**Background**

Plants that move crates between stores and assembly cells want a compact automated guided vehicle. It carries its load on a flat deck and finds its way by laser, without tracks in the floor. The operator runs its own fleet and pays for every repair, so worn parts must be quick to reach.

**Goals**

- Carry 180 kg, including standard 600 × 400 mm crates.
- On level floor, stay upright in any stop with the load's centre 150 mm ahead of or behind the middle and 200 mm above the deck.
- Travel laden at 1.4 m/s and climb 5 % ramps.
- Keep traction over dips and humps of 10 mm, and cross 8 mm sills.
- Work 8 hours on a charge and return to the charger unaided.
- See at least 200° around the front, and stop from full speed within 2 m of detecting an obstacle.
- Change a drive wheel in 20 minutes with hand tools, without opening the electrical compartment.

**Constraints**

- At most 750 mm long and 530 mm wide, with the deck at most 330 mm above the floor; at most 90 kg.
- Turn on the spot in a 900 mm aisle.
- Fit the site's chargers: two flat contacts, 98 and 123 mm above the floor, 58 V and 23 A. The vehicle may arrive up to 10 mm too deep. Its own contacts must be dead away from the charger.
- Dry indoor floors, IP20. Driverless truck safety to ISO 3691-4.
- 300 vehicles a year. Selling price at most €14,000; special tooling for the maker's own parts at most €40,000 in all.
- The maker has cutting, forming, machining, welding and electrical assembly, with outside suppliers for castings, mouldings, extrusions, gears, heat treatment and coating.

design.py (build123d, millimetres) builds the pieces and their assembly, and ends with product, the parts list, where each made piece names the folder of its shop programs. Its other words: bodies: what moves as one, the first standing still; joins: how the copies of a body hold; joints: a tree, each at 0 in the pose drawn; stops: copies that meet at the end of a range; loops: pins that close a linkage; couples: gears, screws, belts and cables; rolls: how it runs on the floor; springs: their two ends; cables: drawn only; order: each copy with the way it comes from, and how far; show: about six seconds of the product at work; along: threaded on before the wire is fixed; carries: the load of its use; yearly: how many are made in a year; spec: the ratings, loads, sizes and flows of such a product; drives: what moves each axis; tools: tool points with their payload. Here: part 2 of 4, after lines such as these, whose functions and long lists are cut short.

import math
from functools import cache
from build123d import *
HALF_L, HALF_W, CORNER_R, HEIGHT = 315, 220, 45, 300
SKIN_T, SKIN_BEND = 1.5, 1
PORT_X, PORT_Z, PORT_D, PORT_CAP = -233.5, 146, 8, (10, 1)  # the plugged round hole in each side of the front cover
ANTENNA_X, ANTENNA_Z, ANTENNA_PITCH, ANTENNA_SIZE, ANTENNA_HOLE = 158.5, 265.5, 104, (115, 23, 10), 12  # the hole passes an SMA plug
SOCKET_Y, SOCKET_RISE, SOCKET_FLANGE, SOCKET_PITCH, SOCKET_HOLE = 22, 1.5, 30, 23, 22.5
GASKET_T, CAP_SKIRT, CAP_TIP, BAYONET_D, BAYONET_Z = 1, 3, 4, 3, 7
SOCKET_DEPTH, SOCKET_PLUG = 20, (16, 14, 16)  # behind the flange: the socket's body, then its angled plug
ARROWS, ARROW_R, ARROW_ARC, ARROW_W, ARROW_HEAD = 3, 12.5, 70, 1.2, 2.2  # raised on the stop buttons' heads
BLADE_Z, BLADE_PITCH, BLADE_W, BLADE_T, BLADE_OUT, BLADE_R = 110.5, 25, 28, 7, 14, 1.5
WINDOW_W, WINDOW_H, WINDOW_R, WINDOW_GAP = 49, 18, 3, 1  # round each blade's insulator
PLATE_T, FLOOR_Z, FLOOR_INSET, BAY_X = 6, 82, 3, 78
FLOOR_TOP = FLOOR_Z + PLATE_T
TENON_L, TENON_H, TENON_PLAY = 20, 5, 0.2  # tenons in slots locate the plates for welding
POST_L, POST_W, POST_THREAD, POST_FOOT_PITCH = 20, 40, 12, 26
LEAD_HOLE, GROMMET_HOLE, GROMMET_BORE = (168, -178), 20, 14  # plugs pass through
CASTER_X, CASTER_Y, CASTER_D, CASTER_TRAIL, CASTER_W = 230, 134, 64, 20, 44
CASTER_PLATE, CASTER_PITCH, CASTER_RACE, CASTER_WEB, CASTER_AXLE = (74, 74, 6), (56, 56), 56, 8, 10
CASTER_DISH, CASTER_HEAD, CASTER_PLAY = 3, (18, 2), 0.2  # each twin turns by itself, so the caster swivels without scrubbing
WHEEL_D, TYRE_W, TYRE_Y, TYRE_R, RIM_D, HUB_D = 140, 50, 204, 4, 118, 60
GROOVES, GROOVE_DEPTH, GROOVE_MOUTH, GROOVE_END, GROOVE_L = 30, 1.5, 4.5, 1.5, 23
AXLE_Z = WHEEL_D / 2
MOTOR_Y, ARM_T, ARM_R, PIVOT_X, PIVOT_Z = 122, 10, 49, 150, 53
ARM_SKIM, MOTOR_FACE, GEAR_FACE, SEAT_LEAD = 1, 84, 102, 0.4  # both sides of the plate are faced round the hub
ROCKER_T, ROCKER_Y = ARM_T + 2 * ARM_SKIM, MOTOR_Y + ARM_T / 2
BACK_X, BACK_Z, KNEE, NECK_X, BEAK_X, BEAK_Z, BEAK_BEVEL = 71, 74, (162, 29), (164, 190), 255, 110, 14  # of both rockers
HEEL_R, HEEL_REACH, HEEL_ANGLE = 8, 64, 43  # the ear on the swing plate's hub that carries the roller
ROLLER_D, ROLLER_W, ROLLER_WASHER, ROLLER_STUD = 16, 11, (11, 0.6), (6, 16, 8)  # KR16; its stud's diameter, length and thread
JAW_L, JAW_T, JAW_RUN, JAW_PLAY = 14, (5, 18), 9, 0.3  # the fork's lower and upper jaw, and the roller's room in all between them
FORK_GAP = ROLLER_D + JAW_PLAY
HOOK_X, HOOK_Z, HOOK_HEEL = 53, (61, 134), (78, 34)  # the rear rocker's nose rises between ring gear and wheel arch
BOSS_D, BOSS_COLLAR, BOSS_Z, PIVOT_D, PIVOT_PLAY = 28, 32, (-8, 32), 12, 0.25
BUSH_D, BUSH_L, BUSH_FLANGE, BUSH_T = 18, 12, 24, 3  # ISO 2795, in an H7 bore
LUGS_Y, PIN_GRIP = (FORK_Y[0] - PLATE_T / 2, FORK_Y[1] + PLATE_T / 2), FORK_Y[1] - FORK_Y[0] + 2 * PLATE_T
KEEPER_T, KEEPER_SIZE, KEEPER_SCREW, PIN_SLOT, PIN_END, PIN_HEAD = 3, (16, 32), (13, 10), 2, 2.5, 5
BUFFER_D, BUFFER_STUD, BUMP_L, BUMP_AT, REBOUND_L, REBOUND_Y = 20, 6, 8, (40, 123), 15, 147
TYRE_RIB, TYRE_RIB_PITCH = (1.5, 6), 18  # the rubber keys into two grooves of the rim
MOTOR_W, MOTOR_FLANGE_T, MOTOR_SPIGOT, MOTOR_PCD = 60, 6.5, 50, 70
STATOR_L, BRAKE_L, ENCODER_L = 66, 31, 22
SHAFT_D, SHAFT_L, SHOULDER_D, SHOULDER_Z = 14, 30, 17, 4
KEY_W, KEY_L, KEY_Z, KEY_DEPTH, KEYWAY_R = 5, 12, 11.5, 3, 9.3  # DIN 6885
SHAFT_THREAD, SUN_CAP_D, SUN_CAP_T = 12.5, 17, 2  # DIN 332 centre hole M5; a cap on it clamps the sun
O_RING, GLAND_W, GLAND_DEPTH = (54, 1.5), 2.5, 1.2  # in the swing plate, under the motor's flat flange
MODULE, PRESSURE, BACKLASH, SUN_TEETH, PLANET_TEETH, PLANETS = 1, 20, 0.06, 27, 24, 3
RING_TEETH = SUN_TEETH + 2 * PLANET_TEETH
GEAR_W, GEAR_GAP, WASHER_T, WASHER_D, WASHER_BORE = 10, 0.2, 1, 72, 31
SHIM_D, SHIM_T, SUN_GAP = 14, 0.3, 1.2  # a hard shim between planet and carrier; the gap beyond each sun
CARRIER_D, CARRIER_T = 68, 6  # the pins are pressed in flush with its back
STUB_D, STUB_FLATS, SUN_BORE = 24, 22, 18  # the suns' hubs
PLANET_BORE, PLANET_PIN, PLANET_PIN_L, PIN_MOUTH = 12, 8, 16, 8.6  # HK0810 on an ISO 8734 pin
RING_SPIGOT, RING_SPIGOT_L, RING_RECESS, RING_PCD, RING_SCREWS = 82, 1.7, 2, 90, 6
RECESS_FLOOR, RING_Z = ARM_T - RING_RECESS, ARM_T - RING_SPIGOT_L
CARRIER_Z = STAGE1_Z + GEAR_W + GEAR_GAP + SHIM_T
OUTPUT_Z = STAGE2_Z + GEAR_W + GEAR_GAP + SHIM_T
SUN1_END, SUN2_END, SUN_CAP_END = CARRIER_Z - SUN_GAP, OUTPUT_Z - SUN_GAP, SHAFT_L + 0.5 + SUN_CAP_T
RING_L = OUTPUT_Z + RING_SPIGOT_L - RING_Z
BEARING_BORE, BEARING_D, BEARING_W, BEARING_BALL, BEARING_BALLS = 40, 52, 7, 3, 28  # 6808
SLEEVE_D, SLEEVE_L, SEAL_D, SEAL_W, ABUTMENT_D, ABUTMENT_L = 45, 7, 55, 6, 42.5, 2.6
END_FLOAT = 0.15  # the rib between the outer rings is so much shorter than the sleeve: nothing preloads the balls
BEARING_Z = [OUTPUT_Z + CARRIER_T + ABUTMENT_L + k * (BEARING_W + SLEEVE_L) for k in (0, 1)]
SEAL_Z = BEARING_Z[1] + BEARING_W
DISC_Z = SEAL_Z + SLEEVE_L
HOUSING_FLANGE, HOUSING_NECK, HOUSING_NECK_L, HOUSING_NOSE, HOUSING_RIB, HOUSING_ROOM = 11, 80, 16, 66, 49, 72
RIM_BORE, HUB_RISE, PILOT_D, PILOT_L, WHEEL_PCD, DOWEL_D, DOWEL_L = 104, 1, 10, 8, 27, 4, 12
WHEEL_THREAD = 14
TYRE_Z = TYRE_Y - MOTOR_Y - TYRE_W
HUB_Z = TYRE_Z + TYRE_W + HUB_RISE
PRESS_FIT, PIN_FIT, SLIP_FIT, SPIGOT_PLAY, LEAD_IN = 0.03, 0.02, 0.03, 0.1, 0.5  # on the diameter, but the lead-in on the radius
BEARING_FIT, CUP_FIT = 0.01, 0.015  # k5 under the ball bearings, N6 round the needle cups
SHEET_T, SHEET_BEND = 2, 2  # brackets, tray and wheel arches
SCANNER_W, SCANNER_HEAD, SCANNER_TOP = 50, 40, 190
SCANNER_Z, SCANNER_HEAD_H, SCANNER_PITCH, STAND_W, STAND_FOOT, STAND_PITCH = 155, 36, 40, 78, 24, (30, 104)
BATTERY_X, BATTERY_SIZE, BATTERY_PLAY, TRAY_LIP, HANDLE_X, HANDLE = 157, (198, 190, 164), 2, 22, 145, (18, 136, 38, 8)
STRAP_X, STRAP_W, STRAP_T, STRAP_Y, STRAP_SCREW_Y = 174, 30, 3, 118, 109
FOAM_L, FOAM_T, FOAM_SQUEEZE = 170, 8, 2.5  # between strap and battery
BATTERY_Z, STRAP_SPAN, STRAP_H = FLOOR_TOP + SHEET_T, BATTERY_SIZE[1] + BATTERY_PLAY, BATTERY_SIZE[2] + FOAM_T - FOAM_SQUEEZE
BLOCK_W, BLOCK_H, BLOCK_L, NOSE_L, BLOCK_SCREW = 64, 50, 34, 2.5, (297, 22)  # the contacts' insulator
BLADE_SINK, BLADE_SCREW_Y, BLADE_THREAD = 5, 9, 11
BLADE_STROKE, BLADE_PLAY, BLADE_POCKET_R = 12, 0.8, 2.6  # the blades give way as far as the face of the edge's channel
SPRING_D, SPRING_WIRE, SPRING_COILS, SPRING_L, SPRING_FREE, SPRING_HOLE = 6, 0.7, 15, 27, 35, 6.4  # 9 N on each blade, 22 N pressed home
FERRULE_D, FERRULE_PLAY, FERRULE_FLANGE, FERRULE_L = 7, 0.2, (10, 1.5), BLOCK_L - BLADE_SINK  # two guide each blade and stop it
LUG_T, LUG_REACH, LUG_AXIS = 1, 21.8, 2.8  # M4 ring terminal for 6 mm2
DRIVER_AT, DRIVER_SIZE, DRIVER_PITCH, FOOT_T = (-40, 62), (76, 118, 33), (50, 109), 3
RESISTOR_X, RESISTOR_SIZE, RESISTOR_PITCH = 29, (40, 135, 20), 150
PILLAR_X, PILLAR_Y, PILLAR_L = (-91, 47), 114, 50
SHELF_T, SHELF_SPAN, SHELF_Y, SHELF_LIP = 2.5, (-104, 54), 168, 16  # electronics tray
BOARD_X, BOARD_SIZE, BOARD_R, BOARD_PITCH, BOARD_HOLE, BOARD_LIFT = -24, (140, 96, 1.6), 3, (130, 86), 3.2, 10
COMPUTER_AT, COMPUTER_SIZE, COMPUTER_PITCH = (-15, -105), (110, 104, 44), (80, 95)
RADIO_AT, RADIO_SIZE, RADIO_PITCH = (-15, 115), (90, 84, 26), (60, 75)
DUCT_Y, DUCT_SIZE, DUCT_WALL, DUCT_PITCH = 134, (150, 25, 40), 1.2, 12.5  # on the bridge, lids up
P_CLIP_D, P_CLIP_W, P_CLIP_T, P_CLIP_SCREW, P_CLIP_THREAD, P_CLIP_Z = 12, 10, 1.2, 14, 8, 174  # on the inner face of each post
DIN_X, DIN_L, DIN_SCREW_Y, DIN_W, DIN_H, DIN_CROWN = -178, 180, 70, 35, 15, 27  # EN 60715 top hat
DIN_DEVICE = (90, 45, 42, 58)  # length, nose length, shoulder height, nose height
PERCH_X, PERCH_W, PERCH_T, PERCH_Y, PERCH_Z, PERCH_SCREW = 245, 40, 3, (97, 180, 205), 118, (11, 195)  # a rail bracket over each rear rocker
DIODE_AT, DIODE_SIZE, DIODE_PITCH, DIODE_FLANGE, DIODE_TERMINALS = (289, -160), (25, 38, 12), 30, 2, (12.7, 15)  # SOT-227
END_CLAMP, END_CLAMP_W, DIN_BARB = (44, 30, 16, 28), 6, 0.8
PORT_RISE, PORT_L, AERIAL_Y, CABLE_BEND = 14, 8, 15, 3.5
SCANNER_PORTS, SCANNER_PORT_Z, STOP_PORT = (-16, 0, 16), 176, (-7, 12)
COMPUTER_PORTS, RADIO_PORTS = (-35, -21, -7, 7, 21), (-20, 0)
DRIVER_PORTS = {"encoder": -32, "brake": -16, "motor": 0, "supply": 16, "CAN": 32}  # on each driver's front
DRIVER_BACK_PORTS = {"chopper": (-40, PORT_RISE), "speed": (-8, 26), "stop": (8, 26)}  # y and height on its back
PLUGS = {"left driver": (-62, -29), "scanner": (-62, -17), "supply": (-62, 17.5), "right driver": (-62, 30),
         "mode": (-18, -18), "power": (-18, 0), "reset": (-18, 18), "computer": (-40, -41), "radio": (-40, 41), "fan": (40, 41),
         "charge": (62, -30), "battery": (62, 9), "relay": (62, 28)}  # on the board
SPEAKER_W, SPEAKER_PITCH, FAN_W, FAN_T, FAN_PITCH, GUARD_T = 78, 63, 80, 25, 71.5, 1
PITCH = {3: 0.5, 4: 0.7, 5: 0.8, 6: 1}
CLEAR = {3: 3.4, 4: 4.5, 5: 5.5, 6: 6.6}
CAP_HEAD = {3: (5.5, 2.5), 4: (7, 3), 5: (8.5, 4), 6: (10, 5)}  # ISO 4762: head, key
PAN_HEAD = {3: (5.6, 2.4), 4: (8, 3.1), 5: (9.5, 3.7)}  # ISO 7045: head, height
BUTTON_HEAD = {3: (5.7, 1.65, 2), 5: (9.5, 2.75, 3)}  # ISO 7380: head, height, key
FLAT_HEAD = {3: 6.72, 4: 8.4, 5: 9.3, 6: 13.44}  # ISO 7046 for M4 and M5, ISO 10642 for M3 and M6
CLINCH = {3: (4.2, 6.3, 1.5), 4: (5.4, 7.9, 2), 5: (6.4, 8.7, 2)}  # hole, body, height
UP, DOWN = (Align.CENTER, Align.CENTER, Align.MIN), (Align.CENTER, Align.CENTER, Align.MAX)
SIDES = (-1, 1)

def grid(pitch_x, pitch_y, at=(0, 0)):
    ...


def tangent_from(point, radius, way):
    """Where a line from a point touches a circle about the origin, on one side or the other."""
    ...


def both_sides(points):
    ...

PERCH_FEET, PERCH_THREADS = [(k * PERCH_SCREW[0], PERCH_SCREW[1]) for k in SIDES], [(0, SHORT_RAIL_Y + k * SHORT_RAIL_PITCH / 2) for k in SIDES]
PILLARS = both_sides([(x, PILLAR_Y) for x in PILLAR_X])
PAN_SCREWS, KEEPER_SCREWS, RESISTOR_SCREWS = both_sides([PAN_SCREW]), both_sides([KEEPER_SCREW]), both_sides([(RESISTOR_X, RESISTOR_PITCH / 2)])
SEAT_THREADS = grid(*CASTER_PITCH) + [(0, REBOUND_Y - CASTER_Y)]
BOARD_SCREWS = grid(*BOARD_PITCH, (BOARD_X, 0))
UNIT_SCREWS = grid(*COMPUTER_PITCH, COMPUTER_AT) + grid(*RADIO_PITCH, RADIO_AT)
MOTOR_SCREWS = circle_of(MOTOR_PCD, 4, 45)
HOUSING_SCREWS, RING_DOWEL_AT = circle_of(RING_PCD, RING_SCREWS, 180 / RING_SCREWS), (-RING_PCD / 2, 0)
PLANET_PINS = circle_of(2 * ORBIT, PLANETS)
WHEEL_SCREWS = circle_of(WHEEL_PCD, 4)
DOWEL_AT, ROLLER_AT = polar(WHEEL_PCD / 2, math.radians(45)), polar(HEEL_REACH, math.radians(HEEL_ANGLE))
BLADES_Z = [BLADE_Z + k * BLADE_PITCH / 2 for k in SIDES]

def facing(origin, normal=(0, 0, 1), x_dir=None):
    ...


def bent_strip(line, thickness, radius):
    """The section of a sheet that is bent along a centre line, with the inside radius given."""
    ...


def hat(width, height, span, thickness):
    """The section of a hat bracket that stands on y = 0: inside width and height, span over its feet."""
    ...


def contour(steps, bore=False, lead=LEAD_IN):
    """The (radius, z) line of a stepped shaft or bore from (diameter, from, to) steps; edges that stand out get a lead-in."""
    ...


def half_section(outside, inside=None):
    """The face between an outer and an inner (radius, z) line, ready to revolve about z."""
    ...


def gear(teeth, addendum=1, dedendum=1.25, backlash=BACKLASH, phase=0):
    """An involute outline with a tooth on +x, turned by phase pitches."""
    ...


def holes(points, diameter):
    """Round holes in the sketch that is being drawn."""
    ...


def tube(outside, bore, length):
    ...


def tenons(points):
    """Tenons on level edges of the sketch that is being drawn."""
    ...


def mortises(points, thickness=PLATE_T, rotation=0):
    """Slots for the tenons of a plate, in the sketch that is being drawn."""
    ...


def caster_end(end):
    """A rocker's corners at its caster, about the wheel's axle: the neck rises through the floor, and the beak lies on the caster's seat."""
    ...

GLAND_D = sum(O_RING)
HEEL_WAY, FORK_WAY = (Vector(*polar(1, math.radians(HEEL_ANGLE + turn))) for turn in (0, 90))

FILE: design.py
def make_rear_rocker(stock=0):
    """About the wheel's axle. Its fork presses on the swing plate's roller, and so passes a share of the rear caster's load on to the drive wheel.
    The roller's tracks are milled; the blank has stock on them."""
    gap, (low, top) = FORK_GAP - 2 * stock, (z - AXLE_Z for z in HOOK_Z)
    inner, outer = (Vector(ROLLER_AT) + HEEL_WAY * way * (ROLLER_D / 2 + jaw) for way, jaw in zip(SIDES, JAW_T))
    root, tip = inner + FORK_WAY * (HOOK_X - inner.X) / FORK_WAY.X, inner + FORK_WAY * JAW_L
    nose = [(HOOK_HEEL[0], HOOK_HEEL[1] - AXLE_Z), (HOOK_X, low), root, tip, tip + HEEL_WAY * (top - tip.Y) / HEEL_WAY.Y,
            outer + FORK_WAY * (top - outer.Y) / FORK_WAY.Y, outer + FORK_WAY * (BACK_X - outer.X) / FORK_WAY.X]
    with BuildPart() as rocker:
        with BuildSketch() as outline:
            Polygon(*[*nose, *caster_end(1)][::-1], align=None)
            fillet(outline.vertices(), PLATE_T / 2)
            with Locations(Vector(ROLLER_AT) + FORK_WAY * JAW_L / 2):
                SlotCenterToCenter(JAW_L + 2 * JAW_RUN, gap, rotation=HEEL_ANGLE + 90, mode=Mode.SUBTRACT)
            chamfer(outline.vertices().sort_by_distance(Vector(ROLLER_AT) + FORK_WAY * JAW_L)[:2], 2 * LEAD_IN + stock)
            tenons([(CASTER_X, FLOOR_TOP - AXLE_Z)])
            holes([(PIVOT_X, PIVOT_Z - AXLE_Z)], BOSS_D + TENON_PLAY)
        extrude(amount=ROCKER_T / 2, both=True)
    return rocker.part


BOSS_OUTSIDE = contour([(BOSS_D, BOSS_Z[0], ARM_T + ARM_SKIM), (BOSS_COLLAR, ARM_T + ARM_SKIM, BOSS_Z[1])])
BOSS_INSIDE = contour([(BUSH_D, *BOSS_Z)], bore=True)


def make_pivot_boss():
    with BuildPart() as boss:
        revolve(half_section(BOSS_OUTSIDE, BOSS_INSIDE), Axis.Z)
    return boss.part


def make_caster_seat():
    with BuildPart() as seat:
        with BuildSketch():
            RectangleRounded(*CASTER_PLATE[:2], PLATE_T)
            holes(SEAT_THREADS, 6)
            mortises([(0, ROCKER_Y - CASTER_Y)], ROCKER_T)
        extrude(amount=PLATE_T)
    return seat.part


PIN_OUTSIDE = contour([(PIVOT_D - SLIP_FIT, -PIN_GRIP - PIN_END, KEEPER_T + PIN_HEAD)])


def make_pivot_pin():
    """The outer lug's face is z = 0; the keeper lies in the slot, so that only the bushes turn."""
    with BuildPart() as pin:
        revolve(half_section(PIN_OUTSIDE), Axis.Z)
        with Locations((PIVOT_D / 2, 0, KEEPER_T / 2)):
            Box(2 * PIN_SLOT, PIVOT_D, KEEPER_T + 2 * TENON_PLAY, mode=Mode.SUBTRACT)
    return pin.part


def make_pin_keeper():
    with BuildPart() as keeper:
        with BuildSketch():
            with Locations((PIVOT_D / 2 - PIN_SLOT + TENON_PLAY / 2, 0)):
                RectangleRounded(*KEEPER_SIZE, KEEPER_T, align=(Align.MIN, Align.CENTER))
            holes(KEEPER_SCREWS, CLEAR[4])
        extrude(amount=KEEPER_T)
    return keeper.part


# ================================================================ Wheel gear
SUN_TIP, PLANET_TIP, RING_TIP = (SUN_TEETH + 2) * MODULE, (PLANET_TEETH + 2) * MODULE, (RING_TEETH - 2) * MODULE
INPUT_SUN_OUTSIDE = contour([(STUB_D, SHOULDER_Z, SUN1_END - GEAR_W), (SUN_TIP, SUN1_END - GEAR_W, SUN1_END)], lead=0.3)
INPUT_SUN_INSIDE = contour([(SHAFT_D, SHOULDER_Z, SUN1_END)], bore=True, lead=0.3)  # H7 on the motor's h6 shaft
SUN_CAP_OUTSIDE = contour([(SUN_CAP_D, SUN1_END, SUN_CAP_END)], lead=0.3)
SUN_CAP_INSIDE = contour([(SHAFT_D + SPIGOT_PLAY, SUN1_END, SUN_CAP_END - SUN_CAP_T), (CLEAR[5], SUN_CAP_END - SUN_CAP_T, SUN_CAP_END)], bore=True, lead=0)
SECOND_SUN_OUTSIDE = contour([(STUB_D + PRESS_FIT, CARRIER_Z, CARRIER_Z + CARRIER_T), (SUN_TIP, CARRIER_Z + CARRIER_T, SUN2_END)], lead=0.3)
SECOND_SUN_INSIDE = contour([(SUN_BORE, CARRIER_Z, SUN2_END)], bore=True, lead=0.3)
PLANET_OUTSIDE = contour([(PLANET_TIP, 0, GEAR_W)], lead=0.3)
PLANET_INSIDE = contour([(PLANET_BORE - CUP_FIT, 0, GEAR_W)], bore=True, lead=0.3)
RING_OUTSIDE = contour([(RING_SPIGOT - SPIGOT_PLAY, RING_Z, ARM_T), (2 * ARM_R, ARM_T, OUTPUT_Z), (RING_SPIGOT - SPIGOT_PLAY, OUTPUT_Z, RING_Z + RING_L)])
RING_INSIDE = [(RING_TIP / 2, RING_Z), *contour([(RING_TIP, RING_Z, RING_Z + RING_L)], bore=True, lead=1)[2:]]  # its teeth lead the planets in
CARRIER_OUTSIDE = contour([(CARRIER_D, CARRIER_Z, CARRIER_Z + CARRIER_T)])
EYE_LEAD = (STUB_D - STUB_FLATS) / 2 + LEAD_IN
CARRIER_INSIDE = [(STUB_FLATS / 2 - 0.2, CARRIER_Z), *contour([(STUB_FLATS - 0.4, CARRIER_Z, CARRIER_Z + CARRIER_T)], bore=True, lead=EYE_LEAD)[2:]]
OUTPUT_OUTSIDE = contour([(CARRIER_D, OUTPUT_Z, OUTPUT_Z + CARRIER_T), (ABUTMENT_D, OUTPUT_Z + CARRIER_T, BEARING_Z[0]),
                          (BEARING_BORE + BEARING_FIT, BEARING_Z[0], DISC_Z), (PILOT_D - SLIP_FIT, DISC_Z, DISC_Z + PILOT_L)], lead=0.4)
SLEEVE_OUTSIDE = contour([(SLEEVE_D, 0, SLEEVE_L)])
SLEEVE_INSIDE = contour([(BEARING_BORE + BEARING_FIT - PRESS_FIT, 0, SLEEVE_L)], bore=True, lead=0.3)
HOUSING_OUTSIDE = contour([(2 * ARM_R, OUTPUT_Z, OUTPUT_Z + HOUSING_FLANGE), (HOUSING_NECK, OUTPUT_Z + HOUSING_FLANGE, OUTPUT_Z + HOUSING_NECK_L),
                           (HOUSING_NOSE, OUTPUT_Z + HOUSING_NECK_L, SEAL_Z + SEAL_W)])
RIB_Z = BEARING_Z[0] + BEARING_W + END_FLOAT
HOUSING_INSIDE = contour([(RING_SPIGOT, OUTPUT_Z, OUTPUT_Z + RING_RECESS), (HOUSING_ROOM, OUTPUT_Z + RING_RECESS, BEARING_Z[0]),
                          (BEARING_D, BEARING_Z[0], RIB_Z), (HOUSING_RIB, RIB_Z, BEARING_Z[1]),
                          (BEARING_D, BEARING_Z[1], SEAL_Z), (SEAL_D, SEAL_Z, SEAL_Z + SEAL_W)], bore=True, lead=0.4)
RIM_OUTSIDE = [*contour([(RIM_D, TYRE_Z, HUB_Z - HUB_RISE)], lead=0), (HUB_D / 2, HUB_Z - HUB_RISE), (HUB_D / 2 - HUB_RISE, HUB_Z)]
RIM_INSIDE = contour([(RIM_BORE, TYRE_Z, DISC_Z), (PILOT_D, DISC_Z, HUB_Z)], bore=True, lead=0.4)


def make_input_sun():
    with BuildPart() as sun:
        revolve(half_section(INPUT_SUN_OUTSIDE, INPUT_SUN_INSIDE), Axis.Z)
        with BuildSketch(Plane.XY.offset(SUN1_END - GEAR_W)):
            Circle(SUN_TIP)
            add(gear(SUN_TEETH, addendum=1.01), mode=Mode.SUBTRACT)
        extrude(amount=GEAR_W, mode=Mode.SUBTRACT)
        with Locations((KEYWAY_R / 2, 0, SHOULDER_Z)):
            Box(KEYWAY_R, KEY_W, SHAFT_L, align=UP, mode=Mode.SUBTRACT)
    return sun.part


def make_sun_cap():
    with BuildPart() as cap:
        revolve(half_section(SUN_CAP_OUTSIDE, SUN_CAP_INSIDE), Axis.Z)
    return cap.part


def make_second_sun():
    with BuildPart() as sun:
        revolve(half_section(SECOND_SUN_OUTSIDE, SECOND_SUN_INSIDE), Axis.Z)
        with BuildSketch(Plane.XY.offset(CARRIER_Z)):
            Circle(SUN_TIP)
            add(gear(SUN_TEETH, addendum=1.01), mode=Mode.SUBTRACT)
        extrude(amount=RING_L, mode=Mode.SUBTRACT)
        with BuildSketch(Plane.XY.offset(CARRIER_Z)):
            Circle(SUN_TIP)
            Rectangle(2 * SUN_TIP, STUB_FLATS - SLIP_FIT, mode=Mode.SUBTRACT)  # two flats drive it
        extrude(amount=CARRIER_T, mode=Mode.SUBTRACT)
    return sun.part


def make_planet():
    with BuildPart() as planet:
        revolve(half_section(PLANET_OUTSIDE, PLANET_INSIDE), Axis.Z)
        extrude(gear(PLANET_TEETH, addendum=1.01), amount=GEAR_W, dir=(0, 0, 1), mode=Mode.INTERSECT)
    return planet.part


def ring_teeth():
    return gear(RING_TEETH, addendum=1.25, dedendum=1.1, backlash=-BACKLASH, phase=0.5)


def make_ring_gear():
    with BuildPart() as ring:
        revolve(half_section(RING_OUTSIDE, RING_INSIDE), Axis.Z)
        with BuildSketch(Plane.XY.offset(RING_Z)):
            add(ring_teeth())
            with Locations(*HOUSING_SCREWS):
                Circle(CLEAR[4] / 2)
        extrude(amount=RING_L, mode=Mode.SUBTRACT)
        with Locations((*RING_DOWEL_AT, ARM_T), (*RING_DOWEL_AT, OUTPUT_Z)):
            Cylinder((DOWEL_D - PIN_FIT) / 2, DOWEL_L, mode=Mode.SUBTRACT)
    return ring.part


def carrier_eye():
    with BuildSketch() as eye:
        Circle(STUB_D / 2)
        Rectangle(STUB_D, STUB_FLATS, mode=Mode.INTERSECT)
    return eye.sketch


def pin_holes(z):
    """The planet pins' holes with their lead-ins, cut into the carrier that is being built."""
    with Locations(Plane.XY.offset(z).reverse()), Locations(*PLANET_PINS):
        CounterSinkHole((PLANET_PIN - PIN_FIT) / 2, PIN_MOUTH / 2, CARRIER_T, counter_sink_angle=90)


def make_carrier():
    with BuildPart() as carrier:
        revolve(half_section(CARRIER_OUTSIDE, CARRIER_INSIDE), Axis.Z)
        with BuildSketch(Plane.XY.offset(CARRIER_Z)):
            add(carrier_eye())
        extrude(amount=CARRIER_T, mode=Mode.SUBTRACT)
        pin_holes(CARRIER_Z)
    return carrier.part


def make_thrust_washer():
    return tube(WASHER_D, WASHER_BORE, WASHER_T)


def make_output_shaft():
    with BuildPart() as shaft:
        revolve(half_section(OUTPUT_OUTSIDE), Axis.Z)
        pin_holes(OUTPUT_Z)
        with Locations((0, 0, DISC_Z)):
            with Locations(*WHEEL_SCREWS):
                Cylinder(6 / 2, WHEEL_THREAD, align=DOWN, mode=Mode.SUBTRACT)
                Cylinder((6 - PITCH[6]) / 2, WHEEL_THREAD + 3, align=DOWN, mode=Mode.SUBTRACT)
            with Locations(DOWEL_AT):
                Cylinder((DOWEL_D - PIN_FIT) / 2, DOWEL_L / 2 + 1, align=DOWN, mode=Mode.SUBTRACT)
    return shaft.part


def make_bearing_sleeve():
    with BuildPart() as sleeve:
        revolve(half_section(SLEEVE_OUTSIDE, SLEEVE_INSIDE), Axis.Z)
    return sleeve.part


def make_bearing_housing():
    with BuildPart() as housing:
        revolve(half_section(HOUSING_OUTSIDE, HOUSING_INSIDE), Axis.Z)
        with Locations(*HOUSING_SCREWS):
            Hole(CLEAR[4] / 2)
        with Locations(RING_DOWEL_AT):
            Hole((DOWEL_D + SPIGOT_PLAY) / 2)
    return housing.part


def tyre_ribs(middle):
    """The section of the tyre's two ribs, and of their grooves in the rim."""
    with BuildSketch(Plane.XZ) as ribs:
        with Locations((RIM_D / 2, middle)), GridLocations(0, TYRE_RIB_PITCH, 1, 2):
            Rectangle(2 * TYRE_RIB[0], TYRE_RIB[1])
    return ribs.sketch


def make_wheel_rim():
    with BuildPart() as rim:
        revolve(half_section(RIM_OUTSIDE, RIM_INSIDE), Axis.Z)
        revolve(tyre_ribs(TYRE_Z + TYRE_W / 2), Axis.Z, mode=Mode.SUBTRACT)
        with Locations((0, 0, HUB_Z)):
            with Locations(*WHEEL_SCREWS):
                CounterSinkHole(CLEAR[6] / 2, FLAT_HEAD[6] / 2, counter_sink_angle=90)
            with Locations(DOWEL_AT):
                Hole((DOWEL_D + SLIP_FIT) / 2)
    return rim.part


def make_tyre():
    """Its origin is the wheel's middle; the grooves of the two shoulders are staggered."""
    with BuildPart() as groove:
        with BuildSketch(Plane.YZ.offset(WHEEL_D / 2 - GROOVE_DEPTH)):
            shoulder, end = TYRE_W / 2, TYRE_W / 2 - GROOVE_L
            Polygon((0, end), (GROOVE_END, end), (GROOVE_MOUTH, shoulder), (0, shoulder), align=None)
        extrude(amount=2 * GROOVE_DEPTH)
    with BuildPart() as tyre:
        with BuildSketch(Plane.XZ) as section:
            with Locations(((WHEEL_D + RIM_D) / 4, 0)):
                Rectangle((WHEEL_D - RIM_D) / 2, TYRE_W)
            fillet(section.vertices().group_by(Axis.X)[-1], TYRE_R)
        revolve(axis=Axis.Z)
        revolve(tyre_ribs(0), Axis.Z)
        with PolarLocations(0, GROOVES), Locations(Rot(0, 0, 0), Rot(0, 0, 180 / GROOVES) * Rot(180, 0, 0)):
            add(groove.part, mode=Mode.SUBTRACT)
    return tyre.part


# ================================================================ Carriers of the electrics
def make_scanner_bracket():
    with BuildPart() as bracket:
        with BuildSketch(Plane.YZ):
            add(hat(STAND_W, SCANNER_Z - FLOOR_TOP - SHEET_T, STAND_W + 2 * STAND_FOOT, SHEET_T))
        extrude(amount=SCANNER_W / 2, both=True)
        with Locations(*grid(*STAND_PITCH)):
            Hole(CLEAR[4] / 2)
        with Locations(*grid(SCANNER_PITCH, SCANNER_PITCH)):
            Hole(CLEAR[3] / 2)
    return bracket.part


def make_battery_tray():
    x, low = (BATTERY_SIZE[0] + BATTERY_PLAY + SHEET_T) / 2, SHEET_T / 2
    with BuildPart() as tray:
        with BuildSketch(Plane.XZ):
            add(bent_strip([(-x, TRAY_LIP), (-x, low), (x, low), (x, TRAY_LIP)], SHEET_T, SHEET_BEND))
        extrude(amount=BATTERY_SIZE[1] / 2, both=True)
        with BuildSketch():
            with Locations((STRAP_X - BATTERY_X, 0)):
                RectangleRounded(STRAP_W, 2 * STRAP_Y, 3)  # ears under the strap's feet
                holes(both_sides([(0, STRAP_SCREW_Y)]), CLEAR[6])
        extrude(amount=SHEET_T)
    return tray.part


def make_battery_strap():
    with BuildPart() as strap:
        with BuildSketch(Plane.YZ):
            add(hat(STRAP_SPAN, STRAP_H, 2 * STRAP_Y, STRAP_T))
        extrude(amount=STRAP_W / 2, both=True)
        with Locations(*both_sides([(0, STRAP_SCREW_Y)])):
            Hole(CLEAR[6] / 2)
    return strap.part


def make_rail_bracket():
    """The right one: its foot stands outside the hatch, and its shelf reaches in over the rocker."""
    (tip, web, toe), low, high = PERCH_Y, PERCH_T / 2, PERCH_Z - FLOOR_TOP + PERCH_T / 2
    with BuildPart() as bracket:
        with BuildSketch(Plane.YZ):
            add(bent_strip([(tip, high), (web + PERCH_T / 2, high), (web + PERCH_T / 2, low), (toe, low)], PERCH_T, PERCH_T))
        extrude(amount=PERCH_W / 2, both=True)
        for diameter, points in ((CLEAR[5], PERCH_FEET), (4, PERCH_THREADS)):
            with Locations(*points):
                Hole(diameter / 2)
    return bracket.part


def make_electronics_tray():
    y, low = SHELF_Y - SHELF_T / 2, SHELF_T / 2
    with BuildPart() as tray:
        with BuildSketch(Plane.YZ.offset(SHELF_SPAN[0])):
            add(bent_strip([(-y, -SHELF_LIP), (-y, low), (y, low), (y, -SHELF_LIP)], SHELF_T, SHELF_T))
        extrude(amount=SHELF_SPAN[1] - SHELF_SPAN[0])
        for points, diameter in ((PILLARS, CLEAR[4]), (UNIT_SCREWS, CLINCH[4][0]), (BOARD_SCREWS, CLINCH[3][0])):
            with Locations(*points):
                Hole(diameter / 2)
    return tray.part


def make_control_board():
    with BuildPart() as board:
        with BuildSketch():
            RectangleRounded(*BOARD_SIZE[:2], BOARD_R)
            holes(grid(*BOARD_PITCH), BOARD_HOLE)
        extrude(amount=BOARD_SIZE[2])
    return board.part


BLADE_ROWS = [z - FLOOR_TOP for z in BLADES_Z]
BLADE_POCKET, BLADE_ROOM = (BLADE_W + BLADE_PLAY, BLADE_T + BLADE_PLAY, BLADE_POCKET_R), BLADE_SINK + BLADE_STROKE
NOSE = (WINDOW_W - 2 * WINDOW_GAP, WINDOW_H - 2 * WINDOW_GAP, WINDOW_R - WINDOW_GAP)

def make_contact_insulator():
    """Its noses end on z = 0, flush with the rear cover; it stands on y = 0."""
    with BuildPart() as block:
        with Locations((0, BLOCK_H / 2, -NOSE_L)):
            Box(BLOCK_W, BLOCK_H, BLOCK_L - NOSE_L, align=DOWN)
        with BuildSketch():
            with Locations(*[(0, y) for y in BLADE_ROWS]):
                RectangleRounded(*NOSE)
        extrude(amount=-NOSE_L)
        with BuildSketch():
            with Locations(*[(0, y) for y in BLADE_ROWS]):
                RectangleRounded(*BLADE_POCKET)
        extrude(amount=-BLADE_ROOM, mode=Mode.SUBTRACT)
        with Locations(*[(0, y) for y in BLADE_ROWS]):
            Cylinder(SPRING_HOLE / 2, BLADE_SINK + SPRING_L, align=DOWN, mode=Mode.SUBTRACT)
        with Locations(*[(k * BLADE_SCREW_Y, y) for k in SIDES for y in BLADE_ROWS]):
            Hole((FERRULE_D + FERRULE_PLAY) / 2)
        with Locations(*[facing((k * BLOCK_SCREW[1], 0, BLOCK_SCREW[0] - HALF_L), (0, 1, 0)) for k in SIDES]):
            Cylinder(5 / 2, POST_THREAD + 4, align=UP, mode=Mode.SUBTRACT)
            Cylinder((5 - PITCH[5]) / 2, POST_THREAD + 7, align=UP, mode=Mode.SUBTRACT)
    return block.part


def make_contact_blade():
    with BuildPart() as blade:
        with BuildSketch():
            RectangleRounded(BLADE_W, BLADE_T, BLADE_R)
        extrude(amount=BLADE_SINK + BLADE_OUT)
        chamfer(blade.edges().group_by(Axis.Z)[-1], LEAD_IN)
        with GridLocations(2 * BLADE_SCREW_Y, 0, 2, 1):
            Cylinder(4 / 2, BLADE_THREAD + 1, align=UP, mode=Mode.SUBTRACT)
            Cylinder((4 - PITCH[4]) / 2, BLADE_THREAD + 3, align=UP, mode=Mode.SUBTRACT)
    return blade.part


def make_blade_spring():
    return tube(SPRING_D, SPRING_D - 2 * SPRING_WIRE, SPRING_L)


FERRULE_OUTSIDE = [*contour([(FERRULE_D, -FERRULE_L, 0)], lead=0.3)[:2], (FERRULE_D / 2, 0), *contour([(FERRULE_FLANGE[0], 0, FERRULE_FLANGE[1])], lead=0)]


def make_contact_ferrule():
    with BuildPart() as ferrule:
        revolve(half_section(FERRULE_OUTSIDE), Axis.Z)
        Hole(CLEAR[4] / 2)
    return ferrule.part


# ================================================================ Bought: drive parts
def motor_section():
    with BuildSketch() as section:
        RectangleRounded(MOTOR_W, MOTOR_W, 4)
        with Locations(*grid(MOTOR_W, MOTOR_W)):
            RectangleRounded(22, 22, 5, mode=Mode.SUBTRACT)  # room for the flange screws
    return section.sketch


def make_motor_stator():
    with BuildPart() as stator:
        extrude(motor_section(), amount=STATOR_L, dir=(0, 0, -1))
        with BuildSketch():
            RectangleRounded(MOTOR_W, MOTOR_W, 4)
            holes(MOTOR_SCREWS, CLEAR[5])
        extrude(amount=-MOTOR_FLANGE_T)
        Cylinder((MOTOR_SPIGOT - SLIP_FIT) / 2, 3, align=UP)
        chamfer(stator.edges().group_by(Axis.Z)[-1], LEAD_IN)
        Hole(SHOULDER_D / 2 + 0.03)
        with Locations((-MOTOR_W / 2 - 6, 0, 12 - STATOR_L)):
            Box(12, 26, 18)  # power plug
    return stator.part


def make_motor_brake():
    with BuildPart() as brake:
        extrude(motor_section(), amount=BRAKE_L, dir=(0, 0, -1))
        Hole(SHOULDER_D / 2 + 0.03)
        with Locations((-MOTOR_W / 2 - 5, 0, -BRAKE_L / 2)):
            Box(10, 20, 12)  # brake plug
    return brake.part


def make_motor_encoder():
    with BuildPart() as encoder:
        extrude(motor_section(), amount=ENCODER_L, dir=(0, 0, -1))
        with Locations((-MOTOR_W / 2 - 5, 0, -ENCODER_L / 2)):
            Box(10, 22, 14)  # encoder plug
    return encoder.part


def make_motor_shaft():
    with BuildPart() as shaft:
        revolve(half_section(contour([(SHOULDER_D, 1 - STATOR_L - BRAKE_L, SHOULDER_Z), (SHAFT_D, SHOULDER_Z, SHAFT_L)])), Axis.Z)
        with BuildSketch(Plane.YZ.offset(SHAFT_D / 2 - KEY_DEPTH)):
            with Locations((0, KEY_Z)):
                SlotOverall(KEY_L, KEY_W, rotation=90)
        extrude(amount=KEY_W, mode=Mode.SUBTRACT)
        with Locations((0, 0, SHAFT_L)):
            Cylinder(5 / 2, SHAFT_THREAD, align=DOWN, mode=Mode.SUBTRACT)
    return shaft.part


def make_key():
    with BuildPart() as key:
        with BuildSketch():
            SlotOverall(KEY_L, KEY_W)
        extrude(amount=KEY_W)
    return key.part


def make_o_ring():
    with BuildPart() as ring:
        Torus(GLAND_D / 2, O_RING[1] / 2)
    return ring.part


def make_planet_shim():
    return tube(SHIM_D, PLANET_PIN + SPIGOT_PLAY, SHIM_T)


BALL_CIRCLE = (BEARING_BORE + BEARING_D) / 2


def bearing_ring(bore, outside):
    with BuildPart() as ring:
        revolve(half_section(contour([(outside, 0, BEARING_W)], lead=0.3), contour([(bore, 0, BEARING_W)], True, 0.3)), Axis.Z)
        with Locations((0, 0, BEARING_W / 2)):
            Torus(BALL_CIRCLE / 2, 0.52 * BEARING_BALL, mode=Mode.SUBTRACT)
    return ring.part


def make_bearing_outer_ring():
    return bearing_ring(BALL_CIRCLE + 0.6 * BEARING_BALL, BEARING_D)


def make_bearing_inner_ring():
    return bearing_ring(BEARING_BORE, BALL_CIRCLE - 0.6 * BEARING_BALL)


def make_bearing_balls():
    with BuildPart() as balls:
        with BuildSketch(Plane.XZ):
            with Locations((BALL_CIRCLE / 2, BEARING_W / 2 + 0.2 * BEARING_BALL)):
                Rectangle(0.35 * BEARING_BALL, 0.8 * BEARING_BALL)  # cage
        revolve(axis=Axis.Z)
        with Locations((0, 0, BEARING_W / 2)), PolarLocations(BALL_CIRCLE / 2, BEARING_BALLS):
            Sphere(BEARING_BALL / 2)
    return balls.part


def make_needle_cup():
    with BuildPart() as cup:
        inside = contour([(PLANET_PIN + 0.6, 0, 0.5), (PLANET_BORE - 1, 0.5, GEAR_W - 0.5), (PLANET_PIN + 0.6, GEAR_W - 0.5, GEAR_W)], lead=0)
        revolve(half_section(contour([(PLANET_BORE, 0, GEAR_W)], lead=0.3), inside), Axis.Z)
    return cup.part


def make_needles():
    with BuildPart() as needles:
        with BuildSketch(Plane.XY.offset(0.6)):
            Circle(PLANET_PIN / 2 + 1.1)  # cage
            holes([(0, 0)], PLANET_PIN + 0.9)
            with PolarLocations(PLANET_PIN / 2 + 0.75, 15):
                Circle(0.74)
        extrude(amount=GEAR_W - 1.2)
    return needles.part


def make_shaft_seal():
    """Its air side lies on z = 0."""
    shaft, bore = SLEEVE_D / 2, SEAL_D / 2
    with BuildPart() as seal:
        with BuildSketch(Plane.XZ):
            Polygon((shaft + 1, 0), (bore, 0), (bore, -SEAL_W), (bore - 1.4, -SEAL_W), (bore - 1.4, -1.6), (shaft + 2, -1.6),
                    (shaft + 2.2, 0.6 - SEAL_W), (shaft + 1, 0.6 - SEAL_W), (shaft, 1.8 - SEAL_W), (shaft + 1, -1.6), align=None)
        revolve(axis=Axis.Z)
    return seal.part


def make_pivot_bush():
    with BuildPart() as bush:
        outside = contour([(BUSH_D + PRESS_FIT, BUSH_T - BUSH_L, 0), (BUSH_FLANGE, 0, BUSH_T)], lead=0.4)
        revolve(half_section(outside, contour([(PIVOT_D, BUSH_T - BUSH_L, BUSH_T)], True, 0.4)), Axis.Z)
    return bush.part


def make_track_roller():
    """Its washer lies on z = 0."""
    (washer, thickness), (stud, length, _) = ROLLER_WASHER, ROLLER_STUD
    top = ROLLER_W + 2 * thickness
    with BuildPart() as roller:
        revolve(half_section([*shank(stud, length), (stud / 2, 0), (washer / 2, 0),
                              *contour([(washer, 0, thickness), (ROLLER_D, thickness, top - thickness), (washer, top - thickness, top)], lead=0.3)[2:]]), Axis.Z)
        with BuildSketch(Plane.XY.offset(top)):
            add(hexagon(4))
        extrude(amount=-4, mode=Mode.SUBTRACT)
    return roller.part


def make_buffer(length):
    with BuildPart() as buffer:
        revolve(half_section([*shank(6, BUFFER_STUD), (6 / 2, 0), (BUFFER_D / 2, 0), (BUFFER_D / 2, length)]), Axis.Z)
        fillet(buffer.edges().group_by(Axis.Z)[-1], 1)
    return buffer.part


def make_caster_plate():
    with BuildPart() as plate:
        with BuildSketch():
            RectangleRounded(*CASTER_PLATE[:2], PLATE_T)
            holes(grid(*CASTER_PITCH), CLEAR[6])
        extrude(amount=-CASTER_PLATE[2])
        Cylinder(CASTER_RACE / 2, CASTER_PLATE[2] + 4, align=DOWN)
        Hole(CASTER_RACE / 4)
    return plate.part


def make_caster_fork():
    crown, axle = -CASTER_PLATE[2] - 4, CASTER_D / 2 - FLOOR_Z
    with BuildPart() as fork:
        with Locations((0, 0, crown)):
            Cylinder(CASTER_RACE / 2, 4, align=DOWN)
            Cylinder(CASTER_RACE / 4 - 0.03, CASTER_PLATE[2], align=UP)  # king pin
        with BuildSketch(Plane.XZ):
            Polygon((-CASTER_TRAIL - 6, crown - 2), (-CASTER_TRAIL - 12, axle), (-CASTER_TRAIL + 12, axle), (CASTER_TRAIL + 4, crown - 2), align=None)
            with Locations((-CASTER_TRAIL, axle)):
                Circle(12)
        extrude(amount=CASTER_WEB / 2, both=True)
        with Locations(*[facing((-CASTER_TRAIL, 0, axle), (0, side, 0)) for side in SIDES]):
            Cylinder((CASTER_AXLE - SLIP_FIT) / 2, CASTER_W / 2 - CASTER_DISH, align=UP)
            with Locations((0, 0, CASTER_W / 2 - CASTER_DISH)):
                Cylinder(CASTER_HEAD[0] / 2, CASTER_HEAD[1], align=UP)
    return fork.part


def make_caster_wheels():
    inner, outer, tread = CASTER_WEB / 2 + CASTER_PLAY, CASTER_W / 2, CASTER_D / 2
    hub = outer - CASTER_DISH - CASTER_PLAY
    with BuildPart() as wheels:
        with BuildSketch(Plane.XZ) as section:
            Polygon((CASTER_AXLE / 2, inner), (tread, inner), (tread, outer), (tread - 8, outer), (tread - 10, hub), (CASTER_AXLE / 2, hub), align=None)
            fillet(section.vertices().group_by(Axis.X)[-1], 3)
        revolve(axis=Axis.Z)
    return wheels.part


# ================================================================ Bought: electrics
def make_scanner():
    base = SCANNER_TOP - SCANNER_Z
    with BuildPart() as scanner:
        with BuildSketch():
            RectangleRounded(SCANNER_W, SCANNER_W, 3)
        extrude(amount=base)
        chamfer(scanner.edges().group_by(Axis.Z)[-1], 1)
        with Locations((0, 0, base)):
            with Locations(*grid(SCANNER_PITCH, SCANNER_PITCH)):
                Cylinder(2.5, 1.5, align=UP)  # heads of its lid screws
        head = [(SCANNER_HEAD / 2 + 2, base), (SCANNER_HEAD / 2 + 2, base + 3), (SCANNER_HEAD / 2, base + 4),
                (SCANNER_HEAD / 2, base + SCANNER_HEAD_H - 2), (SCANNER_HEAD / 2 - 2, base + SCANNER_HEAD_H)]
        revolve(half_section(head), Axis.Z)
        with Locations(*[facing((SCANNER_W / 2, y, SCANNER_PORT_Z - SCANNER_Z), (1, 0, 0)) for y in SCANNER_PORTS]):
            Cylinder(4.5, PORT_L, align=UP)  # M8 plugs for Ethernet, supply, and the field's outputs and select inputs
        with Locations(*grid(SCANNER_PITCH, SCANNER_PITCH)):
            Cylinder(3 / 2, 8, align=UP, mode=Mode.SUBTRACT)
    return scanner.part


def make_battery():
    length, width, height = BATTERY_SIZE
    with BuildPart() as battery:
        Box(*BATTERY_SIZE, align=UP)
        fillet(battery.edges(), 4)
        with Locations((28 - length / 2, -20, height)):
            Box(40, 36, 16, align=UP)  # keyed 50 A plug
        with Locations((20 - length / 2, PLUGS["battery"][1], height)):
            Box(20, 16, 14, align=UP)  # plug of the management board: CAN and the switch input
        with Locations((length / 2 - 20, SOCKET_Y, height)):
            Box(20, 20, 14, align=UP)  # keyed 30 A plug of the charging port
        grip, span, reach, wall = HANDLE
        with BuildSketch(Plane.YZ.offset(HANDLE_X - BATTERY_X)):
            with Locations((0, height)):
                RectangleRounded(span, 2 * reach, 2 * wall)  # carrying handle
                RectangleRounded(span - 2 * wall, 2 * (reach - wall), wall, mode=Mode.SUBTRACT)
        extrude(amount=grip / 2, both=True)
    return battery.part


def make_battery_pad():
    with BuildPart() as pad:
        Box(STRAP_W, FOAM_L, FOAM_T, align=DOWN)
    return pad.part


def make_cable_duct():
    """It stands on z = 0, with its lid clipped on."""
    length, width, height = DUCT_SIZE
    with BuildPart() as duct:
        with BuildSketch(Plane.YZ):
            with Locations((0, height / 2)):
                Rectangle(width, height)
                Rectangle(width - 2 * DUCT_WALL, height - 2 * DUCT_WALL, mode=Mode.SUBTRACT)
        extrude(amount=length / 2, both=True)
        with BuildSketch(Plane.XZ):
            with Locations((0, height / 2)), GridLocations(DUCT_PITCH, 0, round(length / DUCT_PITCH), 1):
                Rectangle(DUCT_PITCH / 3, 3 * height / 4)
        extrude(amount=width, both=True, mode=Mode.SUBTRACT)
    return duct.part


def make_cable_clip():
    """A P-clip, screwed shut: its screw is on the origin, and the cables run along y."""
    radius = P_CLIP_D / 2 + P_CLIP_T
    with BuildPart() as clip:
        with BuildSketch(Plane.XZ):
            with Locations((-P_CLIP_SCREW, 0)):
                Rectangle(P_CLIP_SCREW + P_CLIP_W / 2, 2 * P_CLIP_T, align=Align.MIN)
            with Locations((-P_CLIP_SCREW, radius)):
                Circle(radius)
                Circle(P_CLIP_D / 2, mode=Mode.SUBTRACT)
        extrude(amount=P_CLIP_W / 2, both=True)
        Hole(CLEAR[4] / 2)
    return clip.part


def flanged_unit(size, pitch, fins, ports):
    """A box on a foot plate with four screw holes; fins on top, and sockets at the given y on its front."""
    length, width, height = size
    with BuildPart() as unit:
        with BuildSketch():
            RectangleRounded(length, width, 3)
            holes(grid(*pitch), CLEAR[4])
        extrude(amount=FOOT_T)
        Box(length, pitch[1] - 10, height, align=UP)
        with Locations((0, 0, height)), GridLocations(0, (pitch[1] - 10) / (fins + 1), 1, fins):
            Box(length, 3, 5, align=DOWN, mode=Mode.SUBTRACT)
        with Locations(*[(-(length + PORT_L) / 2, y, PORT_RISE) for y in ports]):
            Box(PORT_L, 13, 12)
    return unit.part


def make_servo_driver():
    with BuildPart() as driver:
        add(flanged_unit(DRIVER_SIZE, DRIVER_PITCH, 11, DRIVER_PORTS.values()))
        with Locations(*[((DRIVER_SIZE[0] + PORT_L) / 2, *port) for port in DRIVER_BACK_PORTS.values()]):
            Box(PORT_L, 13, 12)
    return driver.part


def make_brake_resistor():
    with BuildPart() as resistor:
        Box(*RESISTOR_SIZE, align=UP)
        with BuildSketch():
            RectangleRounded(RESISTOR_SIZE[0] - 4, 2 * RESISTOR_PITCH - RESISTOR_SIZE[1], 3)
            holes(both_sides([(0, RESISTOR_PITCH / 2)]), CLEAR[4])
        extrude(amount=FOOT_T)
    return resistor.part


def make_computer():
    with BuildPart() as computer:
        add(flanged_unit(COMPUTER_SIZE, COMPUTER_PITCH, 11, COMPUTER_PORTS))
        with Locations(((COMPUTER_SIZE[0] + PORT_L) / 2, COMPUTER_PORTS[1], PORT_RISE)):
            Box(PORT_L, 13, 12)  # Ethernet to the debug socket
    return computer.part


def make_wireless_client():
    with BuildPart() as radio:
        add(flanged_unit(RADIO_SIZE, RADIO_PITCH, 5, RADIO_PORTS))
        with Locations(*[facing((RADIO_SIZE[0] / 2, side * AERIAL_Y, PORT_RISE), (1, 0, 0)) for side in SIDES]):
            Cylinder(4, PORT_L, align=UP)  # SMA plugs
    return radio.part


def make_din_rail(length, pitch):
    x, low, high = DIN_CROWN / 2 - 0.5, 0.5, DIN_H - 0.5
    with BuildPart() as rail:
        with BuildSketch(Plane.XZ):
            add(bent_strip([(-DIN_W / 2, high), (-x, high), (-x, low), (x, low), (x, high), (DIN_W / 2, high)], 1, 0.8))
        extrude(amount=length / 2, both=True)
        with GridLocations(0, pitch, 1, 2):
            Hole(CLEAR[4] / 2)
    return rail.part


def make_din_device(width, outline=DIN_DEVICE):
    """A modular case whose foot snaps over the rail; the rail's top is z = 0."""
    length, nose, shoulder, height = outline
    with BuildPart() as device:
        with BuildSketch(Plane.XZ):
            Polygon((-length / 2, -4), (length / 2, -4), (length / 2, shoulder), (nose / 2, shoulder), (nose / 2, height),
                    (-nose / 2, height), (-nose / 2, shoulder), (-length / 2, shoulder), align=None)
            Rectangle(DIN_W, 1, align=(Align.CENTER, Align.MAX), mode=Mode.SUBTRACT)
            Polygon((-DIN_W / 2, -4), (DIN_W / 2, -4), (DIN_W / 2 - DIN_BARB, -1), (DIN_BARB - DIN_W / 2, -1), align=None, mode=Mode.SUBTRACT)
        extrude(amount=width / 2, both=True)
    return device.part


def make_charge_diode():
    width, length, height = DIODE_SIZE
    with BuildPart() as diode:
        with BuildSketch():
            RectangleRounded(width, length, 4)
            holes(both_sides([(0, DIODE_PITCH / 2)]), CLEAR[4])
        extrude(amount=DIODE_FLANGE)
        Box(width, DIODE_PITCH - 8, height - 3, align=UP)
        with GridLocations(*DIODE_TERMINALS, 2, 2):
            Cylinder(3.5, height, align=UP)  # terminal screws under their boots
    return diode.part


def make_port_plug():
    """It snaps into the skin, whose outside is z = 0."""
    (cap, crown), bore = PORT_CAP, PORT_D / 2
    with BuildPart() as plug:
        revolve(half_section([(bore - 0.5, -SKIN_T - 3), (bore + 0.3, -SKIN_T), (bore, -SKIN_T), (bore, 0), (cap / 2, 0), (cap / 2 - crown, crown)]), Axis.Z)
        Cylinder(bore - 1, SKIN_T + 3, align=DOWN, mode=Mode.SUBTRACT)
    return plug.part


def make_push_button():
    with BuildPart() as body:
        revolve(half_section([(10, -30), (10, -16), (11, -16), (11, 0), (12.5, 0), (12.5, 1), (10.5, 2.2)]), Axis.Z)
        Cylinder(9.5, 6, align=UP, mode=Mode.SUBTRACT)
        Cylinder(9, 1.5, align=DOWN, mode=Mode.SUBTRACT)
        with Locations((0, 0, -30)):
            Box(14, 12, 8, align=DOWN)  # keyed plug
    return body.part


def make_button_ring():
    return tube(19, 16, 2)


def make_button_face():
    with BuildPart() as face:
        Cylinder(8, 2.4, align=UP)
        fillet(face.edges().group_by(Axis.Z)[-1], 0.4)
        Cylinder(9, 1.5, align=DOWN)  # collar behind the lens ring
    return face.part


def make_stop_body():
    with BuildPart() as body:
        revolve(half_section([(9, -20), (9, -13), (11, -13), (11, 0), (14.5, 0), (14.5, 7), (13.5, 8)]), Axis.Z)
    return body.part


def make_stop_head():
    with BuildPart() as head:
        revolve(half_section([(13.5, 8), (13.5, 21), (19, 22), (19, 27), (17, 28.5), (10, 29.5)]), Axis.Z)
        with Locations((0, 0, 22)), PolarLocations(19.3, 36):
            Cylinder(0.8, 7, align=UP, mode=Mode.SUBTRACT)  # knurled rim
        with BuildSketch(Plane.XY.offset(28)):
            with PolarLocations(0, ARROWS):
                SlotArc(CenterArc((0, 0), ARROW_R, 0, ARROW_ARC, mode=Mode.PRIVATE), ARROW_W)
            with PolarLocations(ARROW_R, ARROWS):
                RegularPolygon(ARROW_HEAD, 3, rotation=-90)
        extrude(amount=1.6)
    return head.part


def make_stop_contacts():
    with BuildPart() as block:
        with Locations((0, 0, -13)):
            Box(30, 40, 32, align=DOWN)
            Cylinder(9, 7, align=DOWN, mode=Mode.SUBTRACT)
            with Locations((*STOP_PORT, -32)):
                Box(16, 10, PORT_L, align=DOWN)  # keyed plug
    return block.part


def make_antenna():
    length, width, height = ANTENNA_SIZE
    with BuildPart() as antenna:
        with BuildSketch(Plane.XZ):
            Polygon((-length / 2, 0), (length / 2, 0), (length / 2, 3), (length / 2 - 10, height), (10 - length / 2, height), (-length / 2, 3), align=None)
        extrude(amount=width / 2, both=True)
        fillet([e for e in antenna.edges() if e.center().Z > 1], 1.5)
        with Locations((0, 0, height)), GridLocations(ANTENNA_PITCH, 0, 2, 1):
            CounterBoreHole(CLEAR[3] / 2, 3.5, height - 2.5)
    return antenna.part


def socket_flange():
    with BuildSketch() as flange:
        RectangleRounded(SOCKET_FLANGE, SOCKET_FLANGE, 3.5)
        holes(grid(SOCKET_PITCH, SOCKET_PITCH), CLEAR[3])
    return flange.sketch


def make_socket_gasket():
    with BuildPart() as gasket:
        extrude(socket_flange(), amount=-GASKET_T)
        Hole(SOCKET_HOLE / 2)
    return gasket.part


def make_socket(barrel, height):
    with BuildPart() as socket:
        extrude(socket_flange(), amount=FOOT_T)
        Cylinder(barrel / 2, height, align=UP)
        with Locations((0, 0, BAYONET_Z)), PolarLocations(barrel / 2, 4):
            Cylinder(BAYONET_D / 2, 2, rotation=(0, 90, 0), mode=Mode.SUBTRACT)  # the plug's catches drop in here
        Cylinder(SOCKET_HOLE / 2 - 0.25, SOCKET_DEPTH, align=DOWN)
        with Locations((0, 0, -SOCKET_DEPTH)):
            Box(*SOCKET_PLUG, align=DOWN)
        with Locations((0, 0, height)):
            Cylinder(barrel / 2 - 2.5, height - 5, align=DOWN, mode=Mode.SUBTRACT)
    return socket.part


def make_socket_cap(barrel, height):
    radius = barrel / 2 + 2
    tip = (0, radius + CAP_TIP)
    with BuildPart() as cap:
        revolve(half_section([(radius, height - CAP_SKIRT), (radius, height + 1.5), (radius - 1.5, height + 3), (radius - 4, height + 3),
                              (radius - 4.5, height + 3.5)]), Axis.Z)
        with BuildSketch(Plane.XY.offset(height)) as tab:
            Polygon(tangent_from(tip, radius - 0.5, -1), tip, tangent_from(tip, radius - 0.5, 1), align=None)  # pull tab
            fillet(tab.vertices().sort_by(Axis.Y)[-1], CAP_TIP)
        extrude(amount=1.25, both=True)
        with BuildSketch(Plane.YZ):
            with Locations((-radius, (height + FOOT_T) / 2 + 1)):
                SlotOverall(21, height - FOOT_T - 1)  # tether
                SlotOverall(18, height - FOOT_T - 4, mode=Mode.SUBTRACT)
                Rectangle(radius, 2 * height, align=(Align.MIN, Align.CENTER), mode=Mode.SUBTRACT)
            with Locations((1 - radius, height)):
                Rectangle(3, 1.5)
        extrude(amount=2, both=True)
        Cylinder(barrel / 2 - 0.3, height, align=UP, mode=Mode.SUBTRACT)
    return cap.part


DEBUG_SOCKET, CHARGE_SOCKET = (24, 16), (20, 12)  # barrel diameter and height


def make_speaker():
    """Its front lies on z = 0, the magnet points to +z."""
    with BuildPart() as speaker:
        with BuildSketch():
            RectangleRounded(SPEAKER_W, SPEAKER_W, 8)
        extrude(amount=FOOT_T)
        revolve(half_section([(36.5, FOOT_T), (36.5, 7), (22, 23), (25, 23), (25, 37)]), Axis.Z)
        revolve(half_section([(35, 0), (10, 16)]), Axis.Z, mode=Mode.SUBTRACT)  # the cone
        with Locations(Plane.XY.reverse()), Locations(*grid(SPEAKER_PITCH, SPEAKER_PITCH)):
            CounterBoreHole(CLEAR[4] / 2, 3, 1.2)
    return speaker.part


def make_fan_frame():
    with BuildPart() as frame:
        with BuildSketch():
            RectangleRounded(FAN_W, FAN_W, 3.5)
            holes([(0, 0)], FAN_W - 3.6)
        extrude(amount=FAN_T)
        with Locations((0, 0, FAN_T)):
            Cylinder(17.5, 3, align=DOWN)
            with PolarLocations(0, 2, 45, 180):
                Box(FAN_W, 4, 3, align=DOWN)  # struts
        with Locations(Plane.XY.reverse()), Locations(*grid(FAN_PITCH, FAN_PITCH)):
            CounterBoreHole(CLEAR[4] / 2, 3, 1.2)
    return frame.part


def make_fan_rotor():
    with BuildPart() as rotor:
        with Locations((0, 0, FAN_T - 3)):
            Cylinder(17.5, FAN_T - 5, align=DOWN)
        with Locations((0, 0, FAN_T / 2 - 0.5)), PolarLocations(25, 7):
            Box(21, 20, 1.2, rotation=(45, 0, 0))
    return rotor.part


def make_fan_guard():
    with BuildPart() as guard:
        with BuildSketch():
            RectangleRounded(FAN_W, FAN_W, 3.5)
            for radius in range(FAN_W // 2 - 2, 10, -7):
                Circle(radius, mode=Mode.SUBTRACT)
                Circle(radius - 5.5)
            with PolarLocations(0, 2, 45, 180):
                Rectangle(FAN_W, 3)  # spokes
            holes(grid(FAN_PITCH, FAN_PITCH), CLEAR[4])
        extrude(amount=GUARD_T)
    return guard.part


def make_grommet(bore):
    with BuildPart() as grommet:
        steps = [(GROMMET_HOLE + 1.6, -2, 0), (GROMMET_HOLE, 0, PLATE_T), (GROMMET_HOLE + 4, PLATE_T, PLATE_T + 2)]
        revolve(half_section(contour(steps), contour([(bore, -2, PLATE_T + 2)], bore=True)), Axis.Z)
    return grommet.part


def make_cable_lug():
    neck = 8.3
    with BuildPart() as lug:
        with BuildSketch():
            Circle(9.5 / 2)
            Rectangle(neck, 4.8, align=(Align.MIN, Align.CENTER))
            holes([(0, 0)], 4.3)
        extrude(amount=LUG_T)
        with Locations(facing((neck, 0, LUG_AXIS), (1, 0, 0))):
            Cylinder(6.7 / 2, LUG_REACH - neck, align=UP)  # crimp barrel in its sleeve
    return lug.part


# ================================================================ Bought: fasteners
def hexagon(across_flats):
    with BuildSketch() as section:
        RegularPolygon(across_flats / 2, 6, major_radius=False)
    return section.sketch


def shank(size, length):
    return [(size / 2 - 0.6 * PITCH[size], -length), (size / 2, 0.6 * PITCH[size] - length)]


def cross_recess(top, size):
    """The recess of a cross-head screw, cut into the part that is being built."""
    with Locations((0, 0, top)), PolarLocations(0, 2, 0, 180):
        Box(0.9 * size, 0.2 * size, 0.35 * size, align=DOWN, mode=Mode.SUBTRACT)


def make_cap_screw(size, length):
    head, key = CAP_HEAD[size]
    with BuildPart() as screw:
        revolve(half_section([*shank(size, length), (size / 2, 0), (head / 2, 0), (head / 2, 0.9 * size), (head / 2 - 0.1 * size, size)]), Axis.Z)
        with BuildSketch(Plane.XY.offset(size)):
            add(hexagon(key))
        extrude(amount=-0.55 * size, mode=Mode.SUBTRACT)
    return screw.part


def make_pan_screw(size, length):
    head, height = PAN_HEAD[size]
    with BuildPart() as screw:
        revolve(half_section([*shank(size, length), (size / 2, 0), (head / 2, 0), (head / 2, height)]), Axis.Z)
        fillet(screw.edges().group_by(Axis.Z)[-1], 0.65 * height)
        cross_recess(height, size)
    return screw.part


def make_flat_screw(size, length, key=None):
    head = FLAT_HEAD[size]
    with BuildPart() as screw:
        revolve(half_section([*shank(size, length), (size / 2, (size - head) / 2), (head / 2, 0)]), Axis.Z)
        if key:
            extrude(hexagon(key), amount=0.4 * size, dir=(0, 0, -1), mode=Mode.SUBTRACT)
        else:
            cross_recess(0, size)
    return screw.part


def make_button_screw(size, length):
    head, height, key = BUTTON_HEAD[size]
    with BuildPart() as screw:
        dome = [(head / 2, 0), (head / 2, 0.15 * height), (0.42 * head, 0.55 * height), (0.22 * head, height)]
        revolve(half_section([*shank(size, length), (size / 2, 0), *dome]), Axis.Z)
        with BuildSketch(Plane.XY.offset(height)):
            add(hexagon(key))
        extrude(amount=-0.6 * height, mode=Mode.SUBTRACT)
    return screw.part


def make_nut(size, across_flats, height, collar=0):
    with BuildPart() as nut:
        extrude(hexagon(across_flats), amount=height)
        if collar:
            Cylinder(across_flats / 2 - 0.5, height + collar, align=UP)
        Hole(size / 2)
    return nut.part


def make_clinch_nut(size):
    hole, body, height = CLINCH[size]
    with BuildPart() as nut:
        revolve(half_section(contour([(hole, -0.9, 0), (body, 0, height)], lead=0), contour([(size, -0.9, height)], lead=0)), Axis.Z)
    return nut.part


def make_clinch_standoff():
    return tube(CLINCH[3][0], 3, BOARD_LIFT)


def make_pillar():
    with BuildPart() as pillar:
        extrude(hexagon(7), amount=PILLAR_L)
        revolve(half_section([*shank(4, PLATE_T), (2, 0)]), Axis.Z)
        with Locations((0, 0, PILLAR_L)):
            Cylinder(4 / 2, 8, align=DOWN, mode=Mode.SUBTRACT)
    return pillar.part


def make_weld_stud(length):
    with BuildPart() as stud:
        revolve(half_section(contour([(5.5, 0, 1), (4, 1, length)], lead=0.3)), Axis.Z)
    return stud.part


def make_dowel(diameter, length):
    with BuildPart() as dowel:
        revolve(half_section(contour([(diameter, 0, length)], lead=0.4)), Axis.Z)
    return dowel.part


# ================================================================ Places
ENDS = [Rot(0, 0, 180), Rot(0, 0, 0)]  # front, rear; also left, right for the side panels
DRIVES = [facing((0, side * MOTOR_Y, AXLE_Z), (0, side, 0), (1, 0, 0)) for side in SIDES]
CASTERS = [(end * CASTER_X, side * CASTER_Y) for end in SIDES for side in SIDES]
CORNERS = [(end, side) for end in SIDES for side in SIDES]
INSIDE_Y = HALF_W - SKIN_T
